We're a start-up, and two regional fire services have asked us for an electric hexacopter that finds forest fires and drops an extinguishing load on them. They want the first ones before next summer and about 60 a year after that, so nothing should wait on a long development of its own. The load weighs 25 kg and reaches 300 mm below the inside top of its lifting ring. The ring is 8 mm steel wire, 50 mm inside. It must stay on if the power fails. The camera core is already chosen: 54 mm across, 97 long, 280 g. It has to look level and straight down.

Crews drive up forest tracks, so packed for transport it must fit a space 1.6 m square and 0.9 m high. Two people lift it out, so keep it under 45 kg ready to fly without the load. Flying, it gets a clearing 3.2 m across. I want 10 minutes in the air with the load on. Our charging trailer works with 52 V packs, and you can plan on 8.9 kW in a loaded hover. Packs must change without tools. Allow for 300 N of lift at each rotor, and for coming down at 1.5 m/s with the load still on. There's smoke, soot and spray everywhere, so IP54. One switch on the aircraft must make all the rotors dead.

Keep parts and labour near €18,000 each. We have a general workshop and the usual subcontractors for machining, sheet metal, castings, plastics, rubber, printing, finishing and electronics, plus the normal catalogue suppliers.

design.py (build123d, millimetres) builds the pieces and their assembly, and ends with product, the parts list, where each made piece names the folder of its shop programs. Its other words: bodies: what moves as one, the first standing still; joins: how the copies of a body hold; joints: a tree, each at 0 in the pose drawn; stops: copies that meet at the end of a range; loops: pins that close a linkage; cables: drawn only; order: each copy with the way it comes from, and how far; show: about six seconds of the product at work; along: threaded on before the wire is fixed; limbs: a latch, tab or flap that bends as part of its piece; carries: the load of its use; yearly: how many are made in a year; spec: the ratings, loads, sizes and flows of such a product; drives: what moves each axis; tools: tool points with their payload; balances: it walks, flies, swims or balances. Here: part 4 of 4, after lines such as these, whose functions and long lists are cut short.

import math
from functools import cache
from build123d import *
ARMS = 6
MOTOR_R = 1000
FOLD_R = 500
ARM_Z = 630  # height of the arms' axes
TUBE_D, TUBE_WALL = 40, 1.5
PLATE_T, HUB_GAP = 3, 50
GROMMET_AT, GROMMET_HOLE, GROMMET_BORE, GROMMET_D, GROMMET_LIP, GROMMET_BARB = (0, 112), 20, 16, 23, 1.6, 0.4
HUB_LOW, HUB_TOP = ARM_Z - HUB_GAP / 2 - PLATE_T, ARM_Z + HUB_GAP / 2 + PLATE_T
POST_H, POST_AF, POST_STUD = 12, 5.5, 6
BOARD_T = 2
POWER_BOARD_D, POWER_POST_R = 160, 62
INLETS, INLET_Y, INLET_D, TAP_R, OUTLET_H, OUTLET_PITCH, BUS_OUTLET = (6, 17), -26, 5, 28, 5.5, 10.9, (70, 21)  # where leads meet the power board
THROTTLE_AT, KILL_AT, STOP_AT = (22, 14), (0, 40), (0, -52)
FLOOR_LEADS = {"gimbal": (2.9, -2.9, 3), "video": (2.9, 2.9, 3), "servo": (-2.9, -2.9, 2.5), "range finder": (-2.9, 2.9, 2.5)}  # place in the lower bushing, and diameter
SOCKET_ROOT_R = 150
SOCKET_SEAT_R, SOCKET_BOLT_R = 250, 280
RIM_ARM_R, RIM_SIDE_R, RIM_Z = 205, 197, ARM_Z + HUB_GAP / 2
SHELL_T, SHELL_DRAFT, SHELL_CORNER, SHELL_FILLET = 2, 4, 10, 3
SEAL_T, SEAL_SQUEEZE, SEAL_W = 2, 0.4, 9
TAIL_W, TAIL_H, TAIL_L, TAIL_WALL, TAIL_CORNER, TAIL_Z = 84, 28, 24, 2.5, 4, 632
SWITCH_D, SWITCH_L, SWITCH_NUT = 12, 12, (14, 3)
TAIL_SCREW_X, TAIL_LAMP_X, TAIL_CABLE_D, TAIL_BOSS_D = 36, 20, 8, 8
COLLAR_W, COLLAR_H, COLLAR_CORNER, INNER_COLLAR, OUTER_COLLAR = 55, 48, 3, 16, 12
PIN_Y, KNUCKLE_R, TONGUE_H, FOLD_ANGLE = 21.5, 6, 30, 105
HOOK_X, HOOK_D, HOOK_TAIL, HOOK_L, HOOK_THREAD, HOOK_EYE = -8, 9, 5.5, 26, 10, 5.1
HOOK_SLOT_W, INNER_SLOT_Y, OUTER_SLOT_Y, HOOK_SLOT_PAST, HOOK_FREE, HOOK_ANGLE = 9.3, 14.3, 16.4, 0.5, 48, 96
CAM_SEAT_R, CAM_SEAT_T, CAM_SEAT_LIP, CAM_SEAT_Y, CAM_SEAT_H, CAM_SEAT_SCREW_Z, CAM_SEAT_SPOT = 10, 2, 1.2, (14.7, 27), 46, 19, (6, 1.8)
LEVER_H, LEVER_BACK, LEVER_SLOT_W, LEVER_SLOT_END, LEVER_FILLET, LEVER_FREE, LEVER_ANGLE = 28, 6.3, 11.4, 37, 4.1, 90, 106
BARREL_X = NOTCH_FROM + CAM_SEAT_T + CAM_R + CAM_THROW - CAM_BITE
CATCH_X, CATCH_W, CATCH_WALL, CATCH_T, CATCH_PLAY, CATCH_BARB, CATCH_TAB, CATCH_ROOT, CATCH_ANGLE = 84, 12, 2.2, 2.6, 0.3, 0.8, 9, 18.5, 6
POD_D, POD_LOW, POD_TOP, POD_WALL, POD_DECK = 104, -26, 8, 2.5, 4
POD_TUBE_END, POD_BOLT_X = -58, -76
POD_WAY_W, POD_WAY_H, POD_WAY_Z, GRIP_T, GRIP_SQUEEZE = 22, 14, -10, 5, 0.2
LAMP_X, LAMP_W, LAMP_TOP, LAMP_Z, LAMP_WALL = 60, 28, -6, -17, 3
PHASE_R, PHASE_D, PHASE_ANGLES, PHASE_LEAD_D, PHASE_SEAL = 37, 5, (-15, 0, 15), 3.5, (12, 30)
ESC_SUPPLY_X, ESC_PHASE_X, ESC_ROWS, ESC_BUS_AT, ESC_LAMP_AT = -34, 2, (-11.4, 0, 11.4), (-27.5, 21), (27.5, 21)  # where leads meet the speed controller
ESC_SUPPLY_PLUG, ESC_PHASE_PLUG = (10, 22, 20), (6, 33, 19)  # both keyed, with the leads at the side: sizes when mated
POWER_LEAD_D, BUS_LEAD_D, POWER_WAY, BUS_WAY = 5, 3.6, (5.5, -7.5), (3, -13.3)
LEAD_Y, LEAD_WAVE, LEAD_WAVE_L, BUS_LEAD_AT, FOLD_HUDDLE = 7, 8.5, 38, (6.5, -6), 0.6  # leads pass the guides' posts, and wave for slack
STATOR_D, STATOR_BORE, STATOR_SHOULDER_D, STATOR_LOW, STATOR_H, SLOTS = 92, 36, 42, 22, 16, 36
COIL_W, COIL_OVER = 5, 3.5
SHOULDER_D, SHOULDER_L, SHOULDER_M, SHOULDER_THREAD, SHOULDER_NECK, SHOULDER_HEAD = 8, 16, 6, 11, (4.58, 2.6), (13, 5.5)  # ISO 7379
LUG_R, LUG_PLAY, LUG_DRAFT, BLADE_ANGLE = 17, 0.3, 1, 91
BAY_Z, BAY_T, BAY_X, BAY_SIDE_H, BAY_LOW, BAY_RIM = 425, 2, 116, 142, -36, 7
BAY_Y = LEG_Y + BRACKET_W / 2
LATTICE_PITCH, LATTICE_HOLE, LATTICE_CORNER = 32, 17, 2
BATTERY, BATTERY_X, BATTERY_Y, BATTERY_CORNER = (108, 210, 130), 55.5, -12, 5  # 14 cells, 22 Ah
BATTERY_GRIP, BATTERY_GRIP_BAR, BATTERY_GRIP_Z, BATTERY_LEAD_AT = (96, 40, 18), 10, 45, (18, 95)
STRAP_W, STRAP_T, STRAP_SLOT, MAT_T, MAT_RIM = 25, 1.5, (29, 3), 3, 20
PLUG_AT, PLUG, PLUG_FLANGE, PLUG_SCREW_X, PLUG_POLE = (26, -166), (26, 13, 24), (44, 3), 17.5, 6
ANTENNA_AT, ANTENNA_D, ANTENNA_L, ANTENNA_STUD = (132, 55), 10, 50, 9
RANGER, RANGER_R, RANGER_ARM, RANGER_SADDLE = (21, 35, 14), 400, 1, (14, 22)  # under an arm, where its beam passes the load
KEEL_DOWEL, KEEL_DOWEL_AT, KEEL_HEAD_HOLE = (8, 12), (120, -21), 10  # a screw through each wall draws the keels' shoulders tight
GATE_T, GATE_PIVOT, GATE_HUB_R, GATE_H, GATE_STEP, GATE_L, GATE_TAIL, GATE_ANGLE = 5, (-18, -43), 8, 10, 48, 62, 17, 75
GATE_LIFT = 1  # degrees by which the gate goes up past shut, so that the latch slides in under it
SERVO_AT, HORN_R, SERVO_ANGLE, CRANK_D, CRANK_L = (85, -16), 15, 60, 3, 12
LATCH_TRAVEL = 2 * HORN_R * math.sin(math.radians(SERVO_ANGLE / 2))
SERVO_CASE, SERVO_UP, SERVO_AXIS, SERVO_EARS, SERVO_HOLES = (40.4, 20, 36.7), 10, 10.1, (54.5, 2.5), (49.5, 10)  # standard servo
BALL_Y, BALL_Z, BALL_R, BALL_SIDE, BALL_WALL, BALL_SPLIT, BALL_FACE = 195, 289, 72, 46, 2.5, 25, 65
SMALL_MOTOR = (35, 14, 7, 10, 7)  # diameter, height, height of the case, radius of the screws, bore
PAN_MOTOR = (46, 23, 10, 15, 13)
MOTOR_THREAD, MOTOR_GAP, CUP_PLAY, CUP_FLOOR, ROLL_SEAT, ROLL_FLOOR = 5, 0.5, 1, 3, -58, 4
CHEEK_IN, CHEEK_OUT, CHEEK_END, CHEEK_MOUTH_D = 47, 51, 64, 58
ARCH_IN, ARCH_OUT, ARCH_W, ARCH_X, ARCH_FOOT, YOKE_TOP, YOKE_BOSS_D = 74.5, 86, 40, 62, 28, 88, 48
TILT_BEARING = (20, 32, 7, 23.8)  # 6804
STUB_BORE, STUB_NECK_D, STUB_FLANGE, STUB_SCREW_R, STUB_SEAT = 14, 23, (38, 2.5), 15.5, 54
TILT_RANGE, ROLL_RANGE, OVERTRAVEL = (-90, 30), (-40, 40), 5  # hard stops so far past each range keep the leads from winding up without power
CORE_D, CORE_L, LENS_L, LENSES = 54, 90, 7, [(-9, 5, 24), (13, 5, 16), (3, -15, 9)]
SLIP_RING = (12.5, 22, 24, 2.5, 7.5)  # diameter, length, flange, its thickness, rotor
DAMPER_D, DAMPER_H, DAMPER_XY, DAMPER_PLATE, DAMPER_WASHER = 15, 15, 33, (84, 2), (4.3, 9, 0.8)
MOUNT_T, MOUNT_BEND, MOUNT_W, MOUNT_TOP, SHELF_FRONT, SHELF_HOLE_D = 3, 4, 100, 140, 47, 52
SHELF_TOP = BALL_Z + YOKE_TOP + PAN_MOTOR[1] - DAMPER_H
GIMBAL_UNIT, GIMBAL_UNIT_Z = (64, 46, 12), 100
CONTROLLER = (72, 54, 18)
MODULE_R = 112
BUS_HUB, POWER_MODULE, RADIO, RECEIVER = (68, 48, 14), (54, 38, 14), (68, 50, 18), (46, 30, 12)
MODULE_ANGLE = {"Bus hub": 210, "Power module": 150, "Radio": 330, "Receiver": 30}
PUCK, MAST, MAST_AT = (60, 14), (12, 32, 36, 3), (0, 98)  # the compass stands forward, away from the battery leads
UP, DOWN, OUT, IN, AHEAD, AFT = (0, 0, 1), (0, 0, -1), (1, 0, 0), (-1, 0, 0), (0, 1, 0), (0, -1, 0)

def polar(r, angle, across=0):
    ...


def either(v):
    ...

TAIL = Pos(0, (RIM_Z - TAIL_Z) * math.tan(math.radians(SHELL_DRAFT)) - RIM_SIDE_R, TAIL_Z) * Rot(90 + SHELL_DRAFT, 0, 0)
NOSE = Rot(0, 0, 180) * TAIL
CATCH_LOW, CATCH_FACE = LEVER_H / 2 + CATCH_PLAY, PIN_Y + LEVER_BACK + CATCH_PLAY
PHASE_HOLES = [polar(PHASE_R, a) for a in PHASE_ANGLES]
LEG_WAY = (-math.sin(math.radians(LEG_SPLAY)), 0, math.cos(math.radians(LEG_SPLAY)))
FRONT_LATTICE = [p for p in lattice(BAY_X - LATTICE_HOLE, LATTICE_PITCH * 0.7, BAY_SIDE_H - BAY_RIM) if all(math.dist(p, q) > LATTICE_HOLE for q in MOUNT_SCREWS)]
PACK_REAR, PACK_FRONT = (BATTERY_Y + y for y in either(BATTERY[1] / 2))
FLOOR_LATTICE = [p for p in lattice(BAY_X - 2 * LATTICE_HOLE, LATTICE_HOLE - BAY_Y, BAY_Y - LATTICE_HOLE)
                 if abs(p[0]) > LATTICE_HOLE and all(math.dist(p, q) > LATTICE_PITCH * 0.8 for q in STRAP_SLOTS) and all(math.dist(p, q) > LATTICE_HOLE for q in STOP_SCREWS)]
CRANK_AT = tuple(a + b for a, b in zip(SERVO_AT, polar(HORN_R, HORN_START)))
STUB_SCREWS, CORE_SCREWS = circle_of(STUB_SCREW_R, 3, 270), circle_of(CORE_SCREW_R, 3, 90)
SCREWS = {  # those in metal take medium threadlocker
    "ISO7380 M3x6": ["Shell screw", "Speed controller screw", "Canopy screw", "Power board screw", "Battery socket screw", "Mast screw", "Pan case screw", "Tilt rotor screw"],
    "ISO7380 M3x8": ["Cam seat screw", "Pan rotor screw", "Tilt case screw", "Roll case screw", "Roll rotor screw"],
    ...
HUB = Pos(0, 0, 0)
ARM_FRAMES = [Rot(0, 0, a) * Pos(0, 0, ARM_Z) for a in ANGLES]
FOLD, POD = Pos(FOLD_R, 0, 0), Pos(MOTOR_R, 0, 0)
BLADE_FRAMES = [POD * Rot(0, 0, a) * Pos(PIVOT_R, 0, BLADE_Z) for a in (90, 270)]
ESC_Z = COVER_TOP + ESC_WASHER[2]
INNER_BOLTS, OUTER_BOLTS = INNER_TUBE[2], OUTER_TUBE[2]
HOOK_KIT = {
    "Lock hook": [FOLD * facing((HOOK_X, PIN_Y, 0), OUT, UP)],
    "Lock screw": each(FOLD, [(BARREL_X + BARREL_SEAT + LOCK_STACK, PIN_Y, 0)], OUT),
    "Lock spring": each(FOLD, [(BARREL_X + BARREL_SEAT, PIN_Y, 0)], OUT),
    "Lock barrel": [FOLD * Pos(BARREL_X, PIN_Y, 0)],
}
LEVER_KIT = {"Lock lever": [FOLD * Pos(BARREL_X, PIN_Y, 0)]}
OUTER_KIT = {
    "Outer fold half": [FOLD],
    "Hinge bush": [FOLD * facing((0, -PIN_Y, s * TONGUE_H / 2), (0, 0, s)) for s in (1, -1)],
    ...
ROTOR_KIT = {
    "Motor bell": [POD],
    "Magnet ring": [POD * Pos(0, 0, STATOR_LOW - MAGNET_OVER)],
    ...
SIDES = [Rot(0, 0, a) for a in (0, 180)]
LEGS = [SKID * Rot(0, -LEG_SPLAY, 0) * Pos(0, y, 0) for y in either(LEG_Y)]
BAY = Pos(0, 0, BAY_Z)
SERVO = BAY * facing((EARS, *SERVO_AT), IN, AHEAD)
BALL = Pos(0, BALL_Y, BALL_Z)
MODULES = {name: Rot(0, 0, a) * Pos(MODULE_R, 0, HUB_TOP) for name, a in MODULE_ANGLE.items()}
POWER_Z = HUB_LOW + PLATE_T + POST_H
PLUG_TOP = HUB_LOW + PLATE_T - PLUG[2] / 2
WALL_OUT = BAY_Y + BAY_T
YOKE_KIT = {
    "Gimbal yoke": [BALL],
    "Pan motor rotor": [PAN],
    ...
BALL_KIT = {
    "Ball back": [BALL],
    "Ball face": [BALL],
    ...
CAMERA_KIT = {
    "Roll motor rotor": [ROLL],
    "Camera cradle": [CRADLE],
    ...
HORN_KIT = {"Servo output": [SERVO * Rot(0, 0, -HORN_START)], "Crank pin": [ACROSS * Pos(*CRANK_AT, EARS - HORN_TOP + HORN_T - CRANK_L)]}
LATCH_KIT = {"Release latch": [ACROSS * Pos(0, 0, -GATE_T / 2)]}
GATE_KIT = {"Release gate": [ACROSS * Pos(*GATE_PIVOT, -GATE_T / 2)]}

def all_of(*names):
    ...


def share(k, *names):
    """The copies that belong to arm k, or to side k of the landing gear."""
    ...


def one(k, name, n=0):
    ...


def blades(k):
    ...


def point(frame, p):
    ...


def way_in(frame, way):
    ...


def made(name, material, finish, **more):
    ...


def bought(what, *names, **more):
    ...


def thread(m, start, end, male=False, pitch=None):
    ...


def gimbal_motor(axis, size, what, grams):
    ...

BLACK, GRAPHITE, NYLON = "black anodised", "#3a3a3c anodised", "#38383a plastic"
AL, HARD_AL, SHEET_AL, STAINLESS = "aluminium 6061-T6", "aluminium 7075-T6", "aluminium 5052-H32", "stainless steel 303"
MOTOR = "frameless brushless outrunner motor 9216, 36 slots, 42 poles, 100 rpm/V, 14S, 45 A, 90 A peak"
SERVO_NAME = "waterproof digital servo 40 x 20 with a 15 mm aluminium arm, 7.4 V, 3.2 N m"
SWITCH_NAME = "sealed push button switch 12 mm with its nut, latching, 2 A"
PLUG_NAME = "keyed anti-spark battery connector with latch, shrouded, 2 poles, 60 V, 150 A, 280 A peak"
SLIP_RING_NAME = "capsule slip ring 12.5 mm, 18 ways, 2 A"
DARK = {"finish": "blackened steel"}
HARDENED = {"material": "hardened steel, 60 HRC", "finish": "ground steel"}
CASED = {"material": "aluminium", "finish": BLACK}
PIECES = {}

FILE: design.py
for entry in [
    *[made(name, AL, GRAPHITE) for name in (
        "Lower plate", "Upper plate", "Inner tube", "Outer tube", "Motor pod", "Clamp cap", "Pod cover", "Motor bell", "Leg bracket", "Rung", "Skid",
        "Bay front", "Bay rear", "Bay side", "Bay floor", "Tie rod", "Keel", "Damper plate")],
    *[made(name, HARD_AL, GRAPHITE) for name in ("Inner fold half", "Outer fold half", "Lock lever", "Blade holder", "Blade plate", "Leg")],
    *[made(name, AL, "aluminium") for name in ("Bearing carrier", "Bearing spacer", "Shaft spacer", "Tilt stub")],
    *[made(name, "stainless steel 420", "stainless steel") for name in ("Hinge pin", "Lock barrel", "Lock hook")],
    *[made(name, "stainless steel 304", "stainless steel") for name in ("Release gate", "Release latch")],
    *[made(name, "PA12", NYLON) for name in ("Tail box", "Mast", "Tee", "Servo saddle", "Gimbal yoke", "Yoke cap", "Ball back", "Ball face", "Camera cradle",
                                             "Lock catch", "Stay collar", "Battery stop", "Ranger saddle")],
    *[made(name, "PA12", NYLON, folder="lead_guide") for name in ("Inner lead guide", "Outer lead guide")],
    *[made(name, "PA6-GF30", "#48484a plastic") for name in ("Left blade", "Right blade")],
    *[made(name, "rubber EPDM", "black rubber") for name in ("Arm boot", "Rim seal", "Tail gasket", "Pod gasket", "Lead grommet", "Tube grommet", "Phase seal", "Floor seal", "Battery mat")],
    *[made(name, "FR4", "green") for name in ("Power board", "Speed controller")],
    made("Motor shaft", STAINLESS, "stainless steel"),
    made("Arm socket", "aluminium A356", "#3a3a3c paint"),
    made("Gimbal mount", SHEET_AL, GRAPHITE),
    made("Release guide", "brass C360", "brass"),
    made("Cam seat", "phosphor bronze", "bronze"),
    made("Canopy", "ASA", "#f5171c plastic"),
    made("Lower shell", "ASA", "#2c2c2e plastic"),
    made("Thermal pad", "silicone", "grey rubber"),
    made("Skid sleeve", "foam", "#262628 rubber"),
    *[bought(standard, *names, **DARK) for standard, names in SCREWS.items()],
    bought("ISO10511 M4", "Inner tube nut", "Outer tube nut", "Leg nut", "Stay nut", "Keel nut", "Mount nut"),
    bought("ISO4035 M6", "Antenna nut"),
    bought("hardened dowel pin 5 m6 x 40, steel, ISO 8734", "Hook dowel", grams=6.1, **HARDENED),
    bought("hardened dowel pin 3 m6 x 12, steel, ISO 8734", "Crank pin", grams=0.7, **HARDENED),
    bought("ISO7089 M4", "Damper washer"),
    bought("stack of eight disc springs DIN 6796 5, 11 x 5.3 x 1.2, four nested pairs in series, 11 high when free", "Lock spring", material="spring steel", finish="zinc steel", grams=5.5),
    bought("wave spring washer for a 28 mm bearing, 22.5 x 27.6 x 0.3, 2.5 high when free, 60 N at 1", "Bearing spring", material="spring steel", finish="blackened steel", grams=0.5),
    bought("sintered bronze bush 8 x 12 x 10", "Blade bush", material="sintered bronze", finish="bronze", grams=4.2),
    bought("cross dowel M4, 8 x 12, zinc steel", "Keel dowel", material="zinc steel", finish="zinc steel", grams=3.9, threads=[thread(4, *[(x, 0, 0) for x in either(KEEL_DOWEL[0] / 2)])]),
    bought("DIN137 M8", "Blade spring"),
    bought("DIN6799 5", "Pin clip"),
    bought("ORING 24x1.5", "Fold ring"),
    bought("BEARING 6001", "Motor bearing inner ring", "Motor bearing outer ring"),
    bought("BEARING 6804", "Tilt bearing inner ring", "Tilt bearing outer ring"),
    bought("LED 5", "Arm lamp"),
    bought("LED 5 mm with built-in series resistor, 12 V 10 mA", "Tail lamp", material="plastic", finish="clear", grams=0.3),
    bought(SWITCH_NAME, "Arming switch", grams=4, threads=[thread(SWITCH_D, (0, 0, 0), (0, 0, 3 - SWITCH_L), True, 0.75)], **CASED),
    bought(SWITCH_NAME, "Switch nut", material="brass", finish="nickel", grams=1, threads=[thread(SWITCH_D, (0, 0, 0), (0, 0, -SWITCH_NUT[1]), False, 0.75)]),
    bought("large or penny washer ISO7093 M5, 15 x 1, zinc steel", "Thrust washer", material="zinc steel", finish="zinc steel", grams=1.2),
    bought("large or penny washer ISO7093 M3, 9 x 0.8, zinc steel", "Shell washer", material="zinc steel", finish="zinc steel", grams=0.35),
    bought("ptfe washer M8, 8.4 x 16 x 1", "Lower blade washer", "Upper blade washer", material="ptfe", finish="white plastic", grams=0.32),
    bought("insulating washer M3, 3.2 x 7 x 0.8, phenolic laminate", "Speed controller washer", material="phenolic laminate", finish="brown plastic", grams=0.03),
    bought("flanged composite bush 6 x 8 x 8, flange 12", "Hinge bush", material="mild steel strip with sintered bronze and PTFE lining", finish="tin-plated steel", grams=1.8),
    bought("shoulder screw 8 x 16, M6, ISO 7379, 12.9", "Blade screw", material="alloy steel 12.9", grams=13.5, threads=[thread(SHOULDER_M, (0, 0, -SHOULDER_NECK[1]), (0, 0, -SHOULDER_THREAD), True)], **DARK),
    bought("brass standoff M3 x 12, tapped, with a 6 mm stud", "Power board post", "Canopy post", material="brass", finish="brass", grams=2.6,
           threads=[thread(3, (0, 0, 0), (0, 0, -POST_STUD), True), thread(3, (0, 0, POST_H), (0, 0, POST_H - POST_STUD))]),
    bought("nylon snap bushing for cables, 20 mm hole, 16 mm bore, 3 mm panel", "Grommet", material="pa6", finish="black plastic", grams=1),
    bought("rubber end cap for 22 mm tube", "End cap", material="rubber", finish="#3a3a3c rubber", grams=11),
    bought("self-adhesive vent membrane, water-repellent woven polyester, 96 x 36", "Vent membrane", material="fabric", finish="black fabric", grams=1),
    bought("waisted silicone vibration damper 15 x 15, two tapped holes M4", "Damper", material="silicone", finish="black rubber", grams=6,
           threads=[thread(4, (0, 0, 0), (0, 0, MOTOR_THREAD)), thread(4, (0, 0, DAMPER_H), (0, 0, DAMPER_H - MOTOR_THREAD))]),
    bought(MOTOR, "Stator stack", material="laminated silicon steel", finish="steel", grams=330),
    bought(MOTOR, "Stator winding", material="copper, varnished", finish="copper", grams=190),
    bought(MOTOR, "Magnet ring", material="steel ring with neodymium magnets", finish="nickel", grams=140),
    gimbal_motor("Pan", PAN_MOTOR, "hollow-shaft brushless gimbal motor 4108 with bearings and magnetic encoder, 12 V, 0.2 N m, 0.3 peak", 125),
    *[gimbal_motor(axis, SMALL_MOTOR, "hollow-shaft brushless gimbal motor 2806 with bearings and magnetic encoder, 12 V, 0.1 N m, 0.15 peak", 55) for axis in ("Tilt", "Roll")],
    bought(SLIP_RING_NAME, "Slip ring case", material="plastic", finish="black plastic", grams=8),
    bought(SLIP_RING_NAME, "Slip ring rotor", material="plastic", finish="black plastic", grams=2),
    bought("camera core with zoom, thermal and wide lenses and inertial sensor, 12 V 5 W", "Camera core", grams=280, threads=[thread(3, (x, y, 0), (x, y, MOTOR_THREAD + 1)) for x, y in CORE_SCREWS], **CASED),
    bought("optical window 52 x 2, multispectral zinc sulphide", "Camera window", material="glass", finish="clear", grams=17),
    bought("three-axis brushless gimbal controller, cased, 12 V 2 W", "Gimbal controller", grams=45, **CASED),
    bought(SERVO_NAME, "Servo case", material="pa6, glass-filled", finish="black plastic", grams=62),
    bought(SERVO_NAME, "Servo output", material="aluminium", finish="red anodised", grams=3),
    bought("flight controller with two inertial units and barometer, cased, 5 V 4 W", "Flight controller", grams=90, **CASED),
    bought("CAN bus hub, cased, with 7.4 V 5 A servo output, 12 V", "Bus hub", grams=60, **CASED),
    bought("power module 6S to 14S with voltage sensing, two 5 V 3 A and two fused 12 V outputs, 6 A in all", "Power module", grams=50, **CASED),
    bought("video and telemetry radio with fan, cased, 12 V 8 W", "Radio", grams=100, **CASED),
    bought("remote control receiver with a switched output, cased, 5 V 0.5 W", "Receiver", grams=25, **CASED),
    bought("satellite receiver with compass, 5 V 1 W", "Satellite receiver", material="plastic", finish="black plastic", grams=45),
    bought("laser range finder, 5 V 0.6 W", "Range finder", material="plastic", finish="black plastic", grams=12),
    bought("bulkhead stub antenna 2.4 GHz", "Antenna", material="plastic", finish="black plastic", grams=8, threads=[thread(6, (0, 0, 0), (0, 0, ANTENNA_STUD), True)]),
    bought("lithium polymer battery pack 14S 51.8 V 22 Ah 25C in a sealed hard case with a handle, with protection board and thermistor", "Battery", material="lithium polymer", finish="#26282e plastic", grams=6000),
    bought("hook-and-loop battery strap 25 mm, webbing", "Battery strap", material="fabric", finish="black fabric", grams=22, flexible=True),
    bought("hook-and-loop strap 16 x 500 mm, webbing", "Arm strap", material="fabric", finish="black fabric", grams=10, flexible=True),
    bought(PLUG_NAME, "Battery socket", "Battery plug", material="pa6", finish="#e8b020 plastic", grams=18),
]:
    PIECES |= entry

BODIES = {"frame": all_of("Lower plate"), "yoke": all_of(*YOKE_KIT), "ball": all_of(*BALL_KIT), "camera": all_of(*CAMERA_KIT), "horn": all_of(*HORN_KIT), "latch": all_of(*LATCH_KIT), "gate": all_of(*GATE_KIT)}
JOINS = [
    *[[name, "Upper plate-1", "glue"] for name in all_of("Flight controller", *MODULES)],  # these and the next three stand on double-sided foam tape
    ["Satellite receiver-1", "Mast-1", "glue"], ["Range finder-1", "Ranger saddle-1", "glue"], ["Gimbal controller-1", "Gimbal mount-1", "glue"],
    *[[name, "Bay floor-1", "glue"] for name in all_of("Battery mat")], ["Ranger saddle-1", one(RANGER_ARM, "Inner tube"), "glue"], ["Floor seal-1", "Grommet-1", "press"],
    ["Grommet-1", "Lower plate-1", "snap"], *[[name, "Upper plate-1", "snap"] for name in all_of("Grommet")[1:]],
    ["Rim seal-1", "Lower shell-1", "glue"], ["Vent membrane-1", "Lower shell-1", "glue"], ["Tail gasket-1", "Tail box-1", "glue"], *[[name, "Tail box-1", "glue"] for name in all_of("Tail lamp")],
    *[[plug, socket, "snap"] for plug, socket in zip(all_of("Battery plug"), all_of("Battery socket"))],
    *[[strap, pack, "tie"] for strap, pack in zip(all_of("Battery strap"), all_of("Battery"))],  # shut by hook and loop
    ["Slip ring case-1", "Damper plate-1", "glue"], ["Slip ring rotor-1", "Gimbal yoke-1", "glue"], ["Camera window-1", "Ball face-1", "glue"],
    ["Tilt bearing outer ring-1", "Ball back-1", "glue"], ["Tilt bearing inner ring-1", "Tilt stub-1", "press"],
    ["Crank pin-1", "Servo output-1", "glue"],  # retaining compound
]
CRANK = point(BAY, (0, *CRANK_AT))
JOINTS = [
    {"name": "pan", "type": "hinge", "on": "frame", "moves": "yoke", "at": point(BALL, (0, 0, YOKE_TOP)), "axis": UP},
    {"name": "tilt", "type": "hinge", "on": "yoke", "moves": "ball", "at": point(BALL, (0, 0, 0)), "axis": OUT, "range": TILT_RANGE},
    {"name": "roll", "type": "hinge", "on": "ball", "moves": "camera", "at": point(BALL, (0, ROLL_SEAT, 0)), "axis": AHEAD, "range": ROLL_RANGE},
    {"name": "release", "type": "hinge", "on": "frame", "moves": "horn", "at": point(SERVO, (0, 0, SERVO_UP)), "axis": OUT, "range": [0, SERVO_ANGLE]},
    {"name": "latch", "type": "slide", "on": "frame", "moves": "latch", "at": CRANK, "axis": AHEAD, "range": [0, LATCH_TRAVEL]},
    {"name": "gate", "type": "hinge", "on": "frame", "moves": "gate", "at": point(BAY, (0, *GATE_PIVOT)), "axis": IN, "range": [-GATE_LIFT, GATE_ANGLE], "after": {"release": SERVO_ANGLE}, "holds_by": "load"},
]
STOPS = [
    {"joint": "gate", "at": -GATE_LIFT, "between": ["Release gate-1", "Release guide-3"]}, {"joint": "gate", "at": GATE_ANGLE, "between": ["Release gate-1", "Release guide-2"]},
    *[{"joint": "latch", "at": at, "between": ["Release latch-1", "Release guide-4"]} for at in (0, LATCH_TRAVEL)],
]
DRIVES = [
    {"joint": "pan", "by": ["Pan motor case-1", "Pan motor rotor-1"], "rated": 0.2, "peak": 0.3, "speed": 90},
    {"joint": "tilt", "by": ["Tilt motor case-1", "Tilt motor rotor-1"], "rated": 0.1, "peak": 0.15, "speed": 90},
    {"joint": "roll", "by": ["Roll motor case-1", "Roll motor rotor-1"], "rated": 0.1, "peak": 0.15, "speed": 90},
    {"joint": "release", "by": ["Servo case-1", "Servo output-1"], "rated": 1, "peak": 3.2, "speed": 300},
]
LIMBS = []


def stowed(k):
    """Both blades of an arm laid back along it."""
    return {f"blade {k + 1}a": 90, f"blade {k + 1}b": -90}


for k, arm in enumerate(ARM_FRAMES):
    n, fold, pod = k + 1, arm * FOLD, arm * POD
    inner, outer, lever, seat, catch, holder = (one(k, name) for name in ("Inner fold half", "Outer fold half", "Lock lever", "Cam seat", "Lock catch", "Blade holder"))
    BODIES |= {f"{body} {n}": share(k, *kit) for body, kit in (("arm", OUTER_KIT), ("hook", HOOK_KIT), ("lever", LEVER_KIT), ("rotor", ROTOR_KIT))}
    JOINS += [[one(k, a), one(k, b), how] for a, b, how in (
        ("Inner tube", "Arm socket", "glue"), ("Inner tube", "Inner fold half", "glue"), ("Outer tube", "Outer fold half", "glue"), ("Arm boot", "Arm socket", "glue"),
        ("Hook dowel", "Inner fold half", "press"), ("Fold ring", "Inner fold half", "press"), ("Outer tube", "Clamp cap", "clamp"), ("Outer tube", "Motor pod", "clamp"),
        ("Lead grommet", "Motor pod", "press"), ("Tube grommet", "Inner tube", "press"), ("Phase seal", "Motor pod", "glue"), ("Pod gasket", "Pod cover", "glue"), ("Arm lamp", "Motor pod", "glue"),
        ("Lock catch", "Outer tube", "glue"), ("Arm strap", "Inner tube", "tie"), ("Stator stack", "Bearing carrier", "glue"), ("Magnet ring", "Motor bell", "glue"), ("Motor shaft", "Motor bell", "press"))]
    JOINS += [[name, one(k, host), how] for kind, host, how in (
        ("Hinge bush", "Outer fold half", "press"), ("Motor bearing outer ring", "Bearing carrier", "press"), ("Inner lead guide", "Inner tube", "glue"), ("Outer lead guide", "Outer tube", "glue")) for name in share(k, kind)]
    LIMBS += [{"name": f"catch {n}", "of": catch, "box": [[-1, CATCH_ROOT + 0.5, LEVER_H / 2 - CATCH_BARB - 0.5], [CATCH_W + 1, TUBE_D, TUBE_D]],
               "at": point(fold, (CATCH_X + CATCH_W / 2, CATCH_ROOT, CATCH_LOW + CATCH_T / 2)), "axis": way_in(arm, OUT), "range": [0, CATCH_ANGLE]}]
    unlocked = {f"lever {n}": LEVER_FREE}
    JOINTS += [
        {"name": f"fold {n}", "type": "hinge", "on": "frame", "moves": f"arm {n}", "at": point(fold, (0, -PIN_Y, 0)), "axis": DOWN, "range": [0, FOLD_ANGLE],
         "after": unlocked | {f"hook {n}": HOOK_FREE} | stowed(k), "holds_by": [lever, seat]},  # the lock holds the arm spread; folded, it is tied by its strap
        {"name": f"hook {n}", "type": "hinge", "on": "frame", "moves": f"hook {n}", "at": point(fold, (HOOK_X, PIN_Y, 0)), "axis": UP, "range": [0, HOOK_ANGLE], "after": unlocked, "holds_by": "hand"},
        {"name": f"lever {n}", "type": "hinge", "on": f"hook {n}", "moves": f"lever {n}", "at": point(fold, (BARREL_X, PIN_Y, 0)), "axis": UP, "range": [0, LEVER_ANGLE],
         "after": {f"catch {n}": CATCH_ANGLE}, "holds_by": [lever, seat]},
        {"name": f"rotor {n}", "type": "hinge", "on": f"arm {n}", "moves": f"rotor {n}", "at": point(pod, (0, 0, STATOR_LOW)), "axis": UP},
    ]
    STOPS += [{"joint": f"fold {n}", "at": at, "between": [outer, inner]} for at in (0, FOLD_ANGLE)]
    STOPS += [{"joint": f"lever {n}", "at": at, "between": [lever, other]} for at, other in ((0, outer), (LEVER_ANGLE, seat))]
    DRIVES += [{"joint": f"rotor {n}", "by": [one(k, "Stator stack"), one(k, "Magnet ring")], "rated": 4.3, "peak": 8.5, "speed": 3800 * 6}]
    for name, blade, bush, place, washer in zip(stowed(k), blades(k), share(k, "Blade bush"), BLADE_FRAMES, share(k, "Lower blade washer")[::-1]):
        BODIES[name] = [blade, bush]
        JOINS += [[bush, blade, "glue"]]
        JOINTS += [{"name": name, "type": "hinge", "on": f"rotor {n}", "moves": name, "at": point(arm * place, (0, 0, 0)), "axis": UP, "range": either(BLADE_ANGLE), "holds_by": [washer, blade]}]
        STOPS += [{"joint": name, "at": at, "between": [blade, holder]} for at in either(BLADE_ANGLE)]

for k in range(len(SIDES)):
    tees, legs, skid, rung = share(k, "Tee"), share(k, "Leg"), one(k, "Skid"), one(k, "Rung")
    JOINS += [[tee, tube_copy, "clamp"] for tee, leg, cross in zip(tees, legs * 2, (skid, skid, rung, rung)) for tube_copy in (leg, cross)]
    JOINS += [[name, skid, "press"] for name in share(k, "Skid sleeve", "End cap")]


# Order of assembly

def put(names, way=None, travel=30, frame=HUB):
    step = {"put": [names] if isinstance(names, str) else names}
    return step | {"from": way_in(frame, way), "travel": travel} if way else step


def group(name, *steps):
    return {"group": name, "steps": list(steps)}


def arm_steps(k):
    """An arm with its fold, its lock and its motor, built on the bench."""
    def fit(name, way=None, travel=30, n=None):
        return put(f"@{name[1:]} {k + 1}" if name[0] == "@" else share(k, name) if n is None else one(k, name, n), way, travel, ARM_FRAMES[k])

    def sidle(names, along, across):
        return {"put": names, "path": [way_in(ARM_FRAMES[k], move) for move in ((along, 0, 0), (0, across, 0))]}

    def bearing(n):
        return put([one(k, "Motor bearing outer ring", n), one(k, "Motor bearing inner ring", n)], DOWN, 45)

    return [
        group(f"bell {k + 1}", fit("Motor bell"), fit("Motor shaft", UP, 55), fit("Magnet ring", DOWN, 40)),
        group(f"motor {k + 1}", fit("Bearing carrier"), bearing(0), put(share(k, "Bearing spacer", "Shaft spacer"), DOWN, 35), bearing(1), put(share(k, "Stator stack", "Stator winding"), UP, 35),
              fit("@bell", UP, 45), fit("Thrust washer", DOWN), fit("Thrust screw", DOWN)),
        group(f"drive board {k + 1}", fit("Pod cover"), fit("Pod gasket", UP), fit("Thermal pad", UP), fit("Speed controller washer", UP), fit("Speed controller", UP), fit("Speed controller screw", UP)),
        group(f"pod {k + 1}", fit("Motor pod"), fit("Arm lamp", IN, 12), fit("Lead grommet", OUT, 20), fit("Phase seal", DOWN, 35), fit("Bearing spring", UP), fit("@motor", UP), fit("Carrier screw", DOWN, 40), fit("@drive board", DOWN), fit("Cover screw", DOWN)),
        *[group(f"{end.lower()} tube {k + 1}", fit(f"{end} tube"), fit(f"{end} lead guide", IN, 45, 0), fit(f"{end} lead guide", OUT, 45, 1)) for end in ("Inner", "Outer")],
        group(f"outer arm {k + 1}", fit("Outer fold half"), fit("Hinge bush", UP, 20, 0), fit("Hinge bush", DOWN, 20, 1), fit("Cam seat", AHEAD, 20), fit("Cam seat screw", OUT, 12),
              fit("@outer tube", OUT, 50), fit("@pod", DOWN, 90), fit("Clamp cap", UP, 40),
              fit("Outer tube bolt", UP, 55), fit("Outer tube nut", DOWN), fit("Clamp screw", UP)),
        group(f"sprung screw {k + 1}", fit("Lock screw"), fit("Lock spring", IN)),
        group(f"lock {k + 1}", fit("Lock lever"), fit("Lock barrel", UP, 35), sidle([f"@sprung screw {k + 1}"], 17, -20), fit("Lock hook", IN, 20)),
        group(f"arm {k + 1}", fit("Inner fold half"), fit("Fold ring", OUT, 10), fit("@inner tube", IN, 55), fit("Arm strap", IN, 190), fit("Inner tube bolt", UP, 55, 1), fit("Inner tube nut", DOWN, 20, 1), fit("Tube grommet", IN, 10),
              fit("@outer arm", OUT, 20), fit("Hinge pin", UP, 55), fit("Pin clip", AFT, 15), sidle([f"@lock {k + 1}"], CAM_SEAT_LIP + 0.2, 25), fit("Hook dowel", UP, 50), fit("Lock catch", UP)),
        group(f"propeller {k + 1}", fit("Blade holder"), fit("Blade spring", UP), fit("Lower blade washer", UP), put(blades(k), UP, 40), fit("Blade bush", UP), fit("Upper blade washer", UP), fit("Blade plate", UP), fit("Blade screw", UP)),
    ]


def ladder_steps(k):
    side, tees, screws = SIDES[k], share(k, "Tee"), share(k, "Tee screw")
    ends = [(0, s, 0) for s in either(1)]
    return [
        group(f"rung {k + 1}", put(one(k, "Rung")), *[put(tee, way, 35, side) for tee, way in zip(tees[2:], ends)]),
        group(f"ladder {k + 1}", put(one(k, "Skid")), *[put(tee, way, 290, side) for tee, way in zip(tees[:2], ends)], put(share(k, "Leg"), LEG_WAY, 35, side),
              put(f"@rung {k + 1}", LEG_WAY, 310, side), put(screws, OUT, 25, side * LEGS[0]), put(share(k, "Stay collar"), LEG_WAY, 170, side),
              *[put(name, way, travel, side) for kind, travel in (("Skid sleeve", 235), ("End cap", 35)) for name, way in zip(share(k, kind), ends)]),
    ]


def bolt_steps(k, bolt, nut):
    return [put(one(k, name, n), (0, s * way, 0), 45, SIDES[k]) for n, s in enumerate(either(1)) for name, way in ((bolt, 1), (nut, -1))]


def fit_all(name, way=None, travel=30, frame=HUB):
    return put(all_of(name), way, travel, frame)


def from_both(name, way, travel=30):
    """The first half of the copies comes from one side, the rest from the other."""
    names = all_of(name)
    return [put(names[:len(names) // 2], way, travel), put(names[len(names) // 2:], [-v for v in way], travel)]


ORDER = [
    *[step for k in range(ARMS) for step in arm_steps(k)],
    *[step for k in range(len(SIDES)) for step in ladder_steps(k)],
    group("tail", fit_all("Tail box"), fit_all("Tail lamp", DOWN, 35, TAIL), fit_all("Arming switch", UP, 20, TAIL), fit_all("Switch nut", DOWN, 30, TAIL), fit_all("Tail gasket", DOWN, 20, TAIL)),
    group("shell", fit_all("Lower shell"), fit_all("Vent membrane", DOWN, 20, NOSE), put("@tail", UP, 20, TAIL), fit_all("Tail screw", DOWN, 20, TAIL)),
    group("deck", fit_all("Upper plate"), put(all_of("Grommet")[1:], UP, 10), fit_all("Canopy post", UP), put(all_of("Flight controller", *MODULES), UP), fit_all("Mast", UP), fit_all("Mast screw", UP), fit_all("Satellite receiver", UP)),
    group("servo", put(["Servo case-1", "Servo output-1"]), fit_all("Crank pin", IN, 15)),
    group("release", put("Keel-1"), fit_all("Release guide", OUT), fit_all("Release gate", OUT), fit_all("Release latch", OUT), put("Keel-2", OUT), fit_all("Keel screw", OUT), fit_all("Keel nut", IN), fit_all("Keel dowel", IN),
          fit_all("Servo saddle", OUT), put("@servo", OUT, 40), fit_all("Servo screw", OUT)),
    group("camera", put(["Roll motor case-1", "Roll motor rotor-1"]), fit_all("Camera cradle", AHEAD), fit_all("Roll rotor screw", AHEAD), fit_all("Camera core", AHEAD), fit_all("Core screw", AFT)),
    group("ball face", fit_all("Ball face"), fit_all("Camera window", AHEAD)),
    group("ball", fit_all("Ball back"), put(["Tilt motor case-1", "Tilt motor rotor-1"], OUT), fit_all("Tilt rotor screw", IN, 20), put(["Tilt bearing outer ring-1", "Tilt bearing inner ring-1"], IN)),
    group("pan head", fit_all("Damper plate"), put(["Pan motor case-1", "Pan motor rotor-1"], DOWN), fit_all("Pan case screw", UP), put(["Slip ring case-1", "Slip ring rotor-1"], UP, 35)),
    group("gimbal", fit_all("Gimbal mount"), fit_all("Gimbal controller", AHEAD), fit_all("Damper", UP), fit_all("Damper washer", DOWN), fit_all("Lower damper screw", DOWN), put("@pan head", UP, 35), fit_all("Upper damper screw", UP),
          fit_all("Gimbal yoke", DOWN), fit_all("Pan rotor screw", DOWN), put("@ball", DOWN, 140), fit_all("Tilt case screw", OUT),
          fit_all("Tilt stub", IN), fit_all("Stub screw", IN),  # pressed while the ball is open and empty, with an anvil behind the inner ring
          fit_all("Tilt stop screw", IN), put("@camera", AHEAD, 100), fit_all("Roll case screw", AFT), put("@ball face", AHEAD, 50), fit_all("Ball screw", AHEAD, 35),
          *from_both("Yoke cap", OUT), *from_both("Yoke cap screw", OUT)),
    group("floor", fit_all("Bay floor"), fit_all("Battery mat", UP), fit_all("Battery stop", UP), fit_all("Battery stop screw", DOWN)),
    group("bay", fit_all("Bay front"), put("@release", AFT, 10), put("@floor", AFT, 270), fit_all("Bay side", AFT, 270), fit_all("Tie rod", AFT, 270), fit_all("Bay rear", AFT, 10),
          *from_both("Tie rod screw", AHEAD), *from_both("Keel end screw", AHEAD)),
    fit_all("Lower plate"), put("Grommet-1", UP, 10), fit_all("Arm socket", UP), fit_all("Lower socket screw", DOWN), fit_all("Arm boot", DOWN, 60),
    put("@shell", DOWN, 60), fit_all("Shell washer", DOWN), fit_all("Shell screw", DOWN), fit_all("Leg bracket", DOWN), fit_all("Foot screw", UP, 60),
    fit_all("Antenna", DOWN), fit_all("Antenna nut", UP, 60), fit_all("Battery socket", UP, 70), fit_all("Battery socket screw", UP, 60),
    fit_all("Power board post", UP), fit_all("Power board", UP, 50), fit_all("Power board screw", UP),
    *[step for k, arm in enumerate(ARM_FRAMES) for step in (put(f"@arm {k + 1}", OUT, 55, arm), put(one(k, "Inner tube bolt"), UP, 55), put(one(k, "Inner tube nut"), DOWN))],
    put("@deck", UP), fit_all("Upper socket screw", UP),
    *[step for k, side in enumerate(SIDES) for step in (put(f"@ladder {k + 1}", [-v for v in LEG_WAY], 80, side), *bolt_steps(k, "Leg bolt", "Leg nut"))],
    fit_all("Floor seal", DOWN, 15), fit_all("Ranger saddle", DOWN), fit_all("Range finder", DOWN),
    put("@bay", DOWN, 60), *from_both("Hanger screw", AHEAD), *[step for k in range(len(SIDES)) for step in bolt_steps(k, "Stay bolt", "Stay nut")],
    put("@gimbal", AHEAD, 40), fit_all("Mount screw", AHEAD, 20), fit_all("Mount nut", AFT, 15),
    fit_all("Rim seal", UP, 60), fit_all("Canopy", UP, 70), fit_all("Canopy screw", UP),
    *[step for k in range(ARMS) for step in (put(f"@propeller {k + 1}", UP), put(share(k, "Holder screw"), UP, 35))],
    fit_all("Battery", AFT, 2 * BAY_Y),
    {"put": all_of("Battery strap"), "in_place": "tied"}, fit_all("Battery plug", DOWN, 15),
]


# Rails
#   51.8 V: two 14-cell packs of 22 Ah side by side, each through its keyed anti-spark plug (plus on -x in both) and two 8 AWG leads to the power board;
#           180 A in a loaded hover, 460 A for seconds. Each arm has a 100 A fuse and an XT90 plug (45 A, 90 A peak) there.
#   12 V 6 A, fused, and two of 5 V 3 A: the power module, fed from the power board through a 10 A fuse. 12 V goes to the bus hub and to the radio.
#   7.4 V 5 A: the bus hub, from 12 V.
# Stop
#   The run line goes from the power board through the latching arming switch to each speed controller, where it alone is to turn on the gate drivers' supply.
#   How it switches that supply in the proven drive's circuit has to be worked out.
#   Opening the switch is then to cut all six drives, and so is the receiver's switched output, which shorts the line; neither needs the flight controller or a bus.
# Loads
#   Rotor motors: each by three phase leads and a keyed plug from the speed controller in its pod (45 A, 90 A peak), which senses the rotor by its phases
#       and feeds the arm's lamp. It takes two 10 AWG leads and a five-core lead (its own throttle pulse, run line, CAN, ground) from the power board, plugged at both ends.
#       The arm's leads are threaded before their plugs are fitted. CAN runs at 250 kbit/s, ended in 60 ohms at its star point, for telemetry and as the throttle's back-up.
#   Flight controller: 5 V twice from the power module. On its ports: six throttle lines to the power board, bus hub, the radio's telemetry, receiver, satellite receiver.
#   Radio, with its fan and two antennas: 12 V from the power module, video from the gimbal controller.
#   Bus hub: CAN to the power board; release servo (7.4 V), range finder (5 V), gimbal controller (12 V, CAN), tail lamps (12 V, each with its own resistor).
#   Gimbal controller: the pan motor and its encoder directly; tilt motor, roll motor, their encoders and the camera through the slip ring.

def lead(d, *runs, finish="black rubber"):
    """A cable through runs of (body, frame, stations), each station a place and a heading."""
    return {"d": d, "finish": finish, "through": [[body, point(frame, p), way_in(frame, way)] for body, frame, stations in runs for p, way in stations]}


def straight(xs, y, z):
    return [((x, y, z), OUT) for x in xs]


def waves(start, end, y, z):
    count = int((end - start) / LEAD_WAVE_L) - 1
    first = (start + end - (count - 1) * LEAD_WAVE_L) / 2
    return [((first + n * LEAD_WAVE_L, y, z + (-1) ** n * LEAD_WAVE), OUT) for n in range(count)]


POWER_TOP = POWER_Z + BOARD_T
ESC_TOP = ESC_Z + BOARD_T
RED = "#c0281e rubber"


def arm_leads(k):
    arm, pod, outer = ARM_FRAMES[k], ARM_FRAMES[k] * POD, f"arm {k + 1}"

    def through_arm(d, start, y, z, way, end, finish="black rubber"):
        inner = [*start, *straight([SOCKET_SEAT_R, INNER_BOLTS[0]], y, z), *waves(*INNER_BOLTS, y, z), *straight([INNER_BOLTS[1]], y, z), *straight([FOLD_R - INNER_COLLAR], FOLD_HUDDLE * y, z)]
        beyond = [*straight([FOLD_R + INNER_COLLAR], FOLD_HUDDLE * y, z), *straight([OUTER_BOLTS[0]], y, z), *waves(OUTER_BOLTS[0], OUTER_BOLTS[1] - LEAD_WAVE_L / 2, y, z)]
        return lead(d, ("frame", arm, inner), (outer, arm, beyond), (outer, pod, [*straight([POD_BOLT_X], y, way[1] + 2), *straight([-POD_D / 2 - GRIP_T, -POD_D / 2], *way), *end]), finish=finish)

    def phase_lead(n, x, y):
        """Its loop lets the cover down by 40."""
        z = ESC_TOP + ESC_PHASE_PLUG[2] - (n + 0.7) * (PHASE_LEAD_D + 0.5)
        loop = [((ESC_PHASE_X, ESC_PHASE_PLUG[1] / 2, z), AHEAD), ((ESC_PHASE_X + 12, 29, z), OUT), ((x - 1, y + 9, z - 2), AFT)]
        return lead(PHASE_LEAD_D, (outer, pod, [*loop, ((x, y, POD_TOP - POD_DECK - SEAL_T), UP), ((x, y, STATOR_LOW - COIL_OVER), UP)]))

    board, plug = POWER_TOP - ARM_Z, ESC_SUPPLY_X - ESC_SUPPLY_PLUG[0] / 2
    leads = [through_arm(POWER_LEAD_D, straight([POWER_BOARD_D / 2], s * OUTLET_PITCH / 2, board + OUTLET_H), s * LEAD_Y, 0, (s * POWER_WAY[0], POWER_WAY[1]), straight([plug], s * POWER_WAY[0], POWER_WAY[1]), colour)
             for s, colour in ((1, RED), (-1, "black rubber"))]
    start = [((*BUS_OUTLET, board), UP), ((BUS_OUTLET[0] + 20, BUS_OUTLET[1], board + 17), OUT), *straight([SOCKET_ROOT_R], 2 * BUS_LEAD_AT[0], BUS_LEAD_AT[1])]
    leads += [through_arm(BUS_LEAD_D, start, *BUS_LEAD_AT, BUS_WAY, [((-42, 13, -12), (0.3, 1, 0.2)), ((*ESC_BUS_AT, ESC_TOP), DOWN)])]
    leads += [phase_lead(n, *hole) for n, hole in enumerate(PHASE_HOLES[::-1])]
    return leads + [lead(1.5, (outer, pod, [((*ESC_LAMP_AT, ESC_TOP), UP), ((36, 22, LAMP_Z - 2), (1, -0.4, 0)), ((44, 7, LAMP_Z), (0.3, -1, 0)), ((LAMP_X - LAMP_WALL - 5, 0, LAMP_Z), OUT)]))]


def battery_leads(side):
    """Plus and minus run one above the other, so that their fields cancel."""
    leads, y = [], PLUG_AT[1]
    for pole, inlet, colour in zip(either(1), INLETS, (RED, "black rubber")):
        x, pack, high = side * PLUG_AT[0] + pole * PLUG_POLE, side * BATTERY_X + pole * BATTERY_LEAD_AT[0], HUB_TOP - 15 - pole * 3.3
        leads += [lead(6.5, ("frame", HUB, [((pack, PACK_REAR, BAY_Z + BAY_T + MAT_T + BATTERY_LEAD_AT[1]), AFT), ((x, y, PLUG_TOP - PLUG[2]), UP)]), finish=colour)]
        stations = [((x, y, HUB_LOW + PLATE_T + PLUG_FLANGE[1]), UP), ((side * PLUG_AT[0], y + 35, high), AHEAD), ((side * sum(INLETS) / 2, INLET_Y - 30, high), AHEAD), ((side * inlet, INLET_Y, POWER_TOP), DOWN)]
        leads += [lead(6.5, ("frame", HUB, stations), finish=colour)]
    return leads


MODULE_SIZE = {"Bus hub": BUS_HUB, "Power module": POWER_MODULE, "Radio": RADIO, "Receiver": RECEIVER}


def port(name, across, end=-1, leaving=True):
    """A socket in a unit's inner or outer end, with the heading of a lead that leaves or enters it."""
    size, frame = (CONTROLLER, Pos(0, 0, HUB_TOP)) if name == "Flight controller" else (MODULE_SIZE[name], MODULES[name])
    return "frame", frame, [((end * (size[0] / 2 - 2), across, size[2] / 2), (end if leaving else -end, 0, 0))]


def deck_hole(angle, across=0, way=DOWN):
    return "frame", Rot(0, 0, angle), [((POWER_POST_R, across, HUB_TOP - PLATE_T - 1), way)]


def free(*stations):
    return "frame", HUB, stations


def board_tap(name, d):
    angle = MODULE_ANGLE[name]
    return lead(d, free(((*polar(TAP_R, angle), POWER_TOP), UP)), deck_hole(angle, 0, (0.3, 0, 1)), port(name, 0, leaving=False))


HUB_ANGLE, UNDER_DECK = MODULE_ANGLE["Bus hub"], HUB_TOP - 18
GIMBAL_PORT_Y, GIMBAL_PORT_Z, GIMBAL_PORT_X = WALL_OUT + MOUNT_T + GIMBAL_UNIT[2] / 2, BAY_Z + GIMBAL_UNIT_Z, GIMBAL_UNIT[0] / 2 - 2

FRONT_HOLE, RANGER_HOLE = (min(FRONT_LATTICE, key=lambda p: math.dist(p, near)) for near in ((2 * LATTICE_PITCH, GIMBAL_UNIT_Z), (2.5 * LATTICE_PITCH, BAY_SIDE_H)))
SERVO_HOLE = min(FLOOR_LATTICE, key=lambda p: math.dist(p, (LATTICE_PITCH, GROMMET_AT[1])))


def to_bay(what, unit, across, *runs):
    """From a unit under the deck, and down through the seal in front of the batteries."""
    x, y, d = FLOOR_LEADS[what]
    angle, high, y = MODULE_ANGLE[unit], UNDER_DECK + y, GROMMET_AT[1] + y
    under = [((x + polar(TAP_R + 12, angle)[0], -5, high), (-polar(0.3, angle)[0], 1, 0)), ((x, y - 25, high - 4), AHEAD), ((x, y, HUB_LOW + 10), DOWN), ((x, y, HUB_LOW - 10), DOWN)]
    return lead(d, port(unit, 2 * across), deck_hole(angle, across), free(*under), *runs)


def to_gimbal_unit(dz):
    x, z = FRONT_HOLE[0], BAY_Z + FRONT_HOLE[1] + dz
    return free(((x - 8, GROMMET_AT[1], z + 20), (0.6, 0, -1)), ((x, WALL_OUT - 1, z), AHEAD), ((x - 12, GIMBAL_PORT_Y, GIMBAL_PORT_Z + 3 * dz), IN), ((GIMBAL_PORT_X, GIMBAL_PORT_Y, GIMBAL_PORT_Z + 3 * dz), IN))


def to_range_finder():
    """Out through the front wall, and tied under the arm."""
    x, z, low = RANGER_HOLE[0], BAY_Z + RANGER_HOLE[1], -RANGER_SADDLE[1] - RANGER[2] / 2
    wall = free(((x - 25, GROMMET_AT[1] + 4, z + 14), (1, 0, -0.3)), ((x, WALL_OUT - 1, z), AHEAD))
    return wall, ("frame", ARM_FRAMES[RANGER_ARM], [*straight([RIM_ARM_R + 15, SOCKET_BOLT_R + 25], 7, low - 4), *straight([RANGER_R - RANGER[1] / 2], 0, low)])


def to_board(d, start, across, at):
    """From a unit on the deck down to a socket on the power board."""
    return lead(d, start, deck_hole(MODULE_ANGLE["Receiver"], across), free(((*at, POWER_TOP), DOWN)))


def to_tail(x, end):
    return lead(1.5, port("Bus hub", 13 + x), deck_hole(HUB_ANGLE, 5), free(((x - 30, -70, UNDER_DECK - 6), (0.6, -1, 0)), ((x, -130, TAIL_Z), AFT)), ("frame", TAIL, [((x, 0, -SHELL_T), UP), (end, UP)]))


def to_antenna(s):
    x, y = s * ANTENNA_AT[0], ANTENNA_AT[1]
    middle = [((85, 5, UNDER_DECK), (0.6, 1, 0))] if s > 0 else [((25, -10, UNDER_DECK + 5), (-1, 0.4, 0)), ((-90, 40, UNDER_DECK), (-1, 0.4, 0))]
    return lead(2.5, port("Radio", 3 * s), deck_hole(MODULE_ANGLE["Radio"], 3 * s), free(*middle, ((x, y, HUB_LOW + ANTENNA_STUD), DOWN)))


def down_the_yoke(s, y):
    """From the slip ring over the arch into one cheek."""
    r = (ARCH_IN + ARCH_OUT) / 2
    arc = [((s * r * math.sin(a), y, r * math.cos(a)), (s * math.cos(a), 0, -math.sin(a))) for a in map(math.radians, (6, 22, 38))]
    return [((0, y, YOKE_TOP - ROLL_FLOOR), DOWN), *arc, ((s * (ARCH_X - 5), y, ARCH_FOOT + 18), DOWN), ((s * (ARCH_X - 1), y, 9), DOWN)]


def into_ball(y, z, *runs):
    inside = [((TILT_BEARING[2] - BALL_SIDE, y, z), OUT), ((-CORE_D / 2 - 4 + y, -9, z), AFT)]
    return lead(1.2, ("yoke", BALL, [*down_the_yoke(-1, y), ((-STUB_SEAT, y, z), OUT)]), ("ball", BALL, inside), *runs)


def from_gimbal_unit(d, z, *stations):
    return lead(d, free(((-GIMBAL_PORT_X, GIMBAL_PORT_Y, GIMBAL_PORT_Z + z), IN), ((z / 3 - MOUNT_W / 2, GIMBAL_PORT_Y, GIMBAL_PORT_Z - 28), DOWN), *stations))


CABLES = [
    *[cable for k in range(ARMS) for cable in arm_leads(k)],
    *battery_leads(1), *battery_leads(-1),
    board_tap("Power module", 3.5), board_tap("Bus hub", 3),
    *[lead(3, port("Power module", across), port("Flight controller", y, leaving=False)) for across, y in ((-10, 17), (10, 6))],
    lead(3, port("Power module", 10, 1), free(((-MODULE_R - 38, 0, HUB_TOP + 7), AFT)), port("Bus hub", -13, 1, False)),
    lead(3, port("Bus hub", -13), port("Flight controller", -6, leaving=False)),
    lead(3, port("Radio", 14), port("Flight controller", -6, 1, False)),
    lead(3, port("Power module", -10, 1), free(*[((*polar(MODULE_R + 36, a), HUB_TOP + 7), (*polar(1, a - 90), 0)) for a in (120, 90, 60, 30, 0)]), port("Radio", 14, 1, False)),
    to_board(4, port("Flight controller", 6, 1), -3, THROTTLE_AT), to_board(2, port("Receiver", 6), 3, KILL_AT),
    lead(3, port("Receiver", -6), port("Flight controller", 17, 1, False)),
    lead(3, free(((MAST_AT[0], MAST_AT[1] - PUCK[0] / 2, HUB_TOP + MAST[1] + 3), AFT), ((25, 10, HUB_TOP + 30), (1, -1, -0.1)), ((52, -8, HUB_TOP + 18), (0, -1, -0.6))), port("Flight controller", -17, 1, False)),
    to_antenna(1), to_antenna(-1),
    lead(1.5, free(((*STOP_AT, POWER_TOP), UP), ((0, -POWER_BOARD_D / 2, TAIL_Z), AFT)), ("frame", TAIL, [((0, 0, -SHELL_T), UP), ((0, 0, TAIL_L - SWITCH_L), UP)])),
    *[to_tail(2 * s, (s * TAIL_LAMP_X, 0, TAIL_L - TAIL_WALL - 5)) for s in either(1)],
    to_bay("gimbal", "Bus hub", 3.5, to_gimbal_unit(-2)), to_bay("video", "Radio", 0, to_gimbal_unit(2)),
    to_bay("servo", "Bus hub", -3.5, free(((*SERVO_HOLE, BAY_Z + 2), DOWN), ((LATTICE_PITCH + 10, SERVO_AT[0] + SERVO_AXIS, BAY_Z + SERVO_AT[1]), AFT))),
    to_bay("range finder", "Bus hub", 0, *to_range_finder()),
    from_gimbal_unit(3, 12, ((-MOUNT_W / 2 + 4, GIMBAL_PORT_Y, BAY_Z + 20), DOWN), ((-16, BALL_Y - 16, BAY_Z - 2), (1, 1, 0)), ((0, BALL_Y, SHELF_TOP + DAMPER_H + DAMPER_PLATE[1] + SLIP_RING[3]), DOWN)),
    from_gimbal_unit(2.5, 0, ((-MOUNT_W / 2, GIMBAL_PORT_Y, BAY_Z - 10), DOWN), ((-MOUNT_W / 2, BALL_Y - 20, SHELF_TOP + 10), AHEAD), ((-PAN_MOTOR[0] / 2, BALL_Y, SHELF_TOP + 10), OUT)),
    *[lead(1.2, ("yoke", BALL, [*down_the_yoke(1, y), ((CHEEK_IN, y, SMALL_MOTOR[4] / 2 - 1), IN)])) for y in either(0.7)],
    *[into_ball(y, 1, ("ball", BALL, [((-CORE_D / 2 - 4 + y, ROLL_SEAT + 16, 1), AFT), ((-SMALL_MOTOR[0] / 2, ROLL_SEAT + SMALL_MOTOR[2] / 2 + y, 1), OUT)])) for y in either(0.7)],
    *[into_ball(y, -1, ("ball", BALL, [((-CORE_D / 2 - 7, y - 22, -24), (0.3, 0, -1))]), ("camera", BALL, [((0, y - 22, -CORE_D / 2 - 8), OUT), ((8, y - 22, 1.2 - CORE_D / 2), UP)])) for y in either(2.1)],
]


def together(values, arms=range(ARMS)):
    return {name: value for k in arms for name, value in values(k).items()}


def rotors(turns):
    return together(lambda k: {f"rotor {k + 1}": 360 * turns * (-1) ** k})


def locks(lever, hook=0):
    return together(lambda k: {f"lever {k + 1}": lever, f"hook {k + 1}": hook})


def catches(angle):
    return together(lambda k: {f"catch {k + 1}": angle})


def folds(angle):
    return together(lambda k: {f"fold {k + 1}": angle})


SHOW = [
    {"move": catches(CATCH_ANGLE), "seconds": 0.2},
    {"move": locks(LEVER_FREE) | together(stowed), "seconds": 0.6},
    {"move": locks(LEVER_FREE, HOOK_FREE), "seconds": 0.3},
    {"move": folds(FOLD_ANGLE), "seconds": 1},
    {"move": folds(0), "seconds": 1},
    {"move": locks(LEVER_FREE), "seconds": 0.3},
    {"move": locks(0) | dict.fromkeys(together(stowed), 0), "seconds": 0.6},
    {"move": catches(0), "seconds": 0.2},
    {"move": rotors(2) | {"pan": 60, "tilt": -30, "roll": 25}, "seconds": 1.2, "steady": True},
    {"move": rotors(4) | {"pan": 0, "tilt": -90, "roll": 0}, "seconds": 1.2, "steady": True},
    {"move": rotors(5) | {"release": SERVO_ANGLE}, "seconds": 0.6, "steady": True},
    {"move": rotors(6) | {"gate": GATE_ANGLE}, "seconds": 0.6, "steady": True},
]

product = {
    "name": "Forest firefighting hexacopter",
    "yearly": 60,
    "pieces": PIECES,
    "bodies": BODIES,
    "joins": JOINS,
    "joints": JOINTS,
    "stops": STOPS,
    "limbs": LIMBS,
    "loops": [{"between": ["latch", "horn"], "at": CRANK, "axis": OUT, "type": "slot", "along": UP}],
    "drives": DRIVES,
    "tools": [{"on": "Keel-1", "at": point(BAY, (0, 0, GATE_PIVOT[1] + GATE_H / 2)), "payload_kg": 25}],
    "balances": True,
    "carries": [{"on": ["Release gate-1"], "newtons": 250}],
    "cables": CABLES,
    "order": ORDER,
    "show": SHOW,
    "spec": {"grams": 34500, "volts": 52, "watts": 8900, "ip": 54, "loads": [{"on": "Motor pod-1", "newtons": 300, "way": UP, "at": [MOTOR_R, 0, ARM_Z]}]},
}
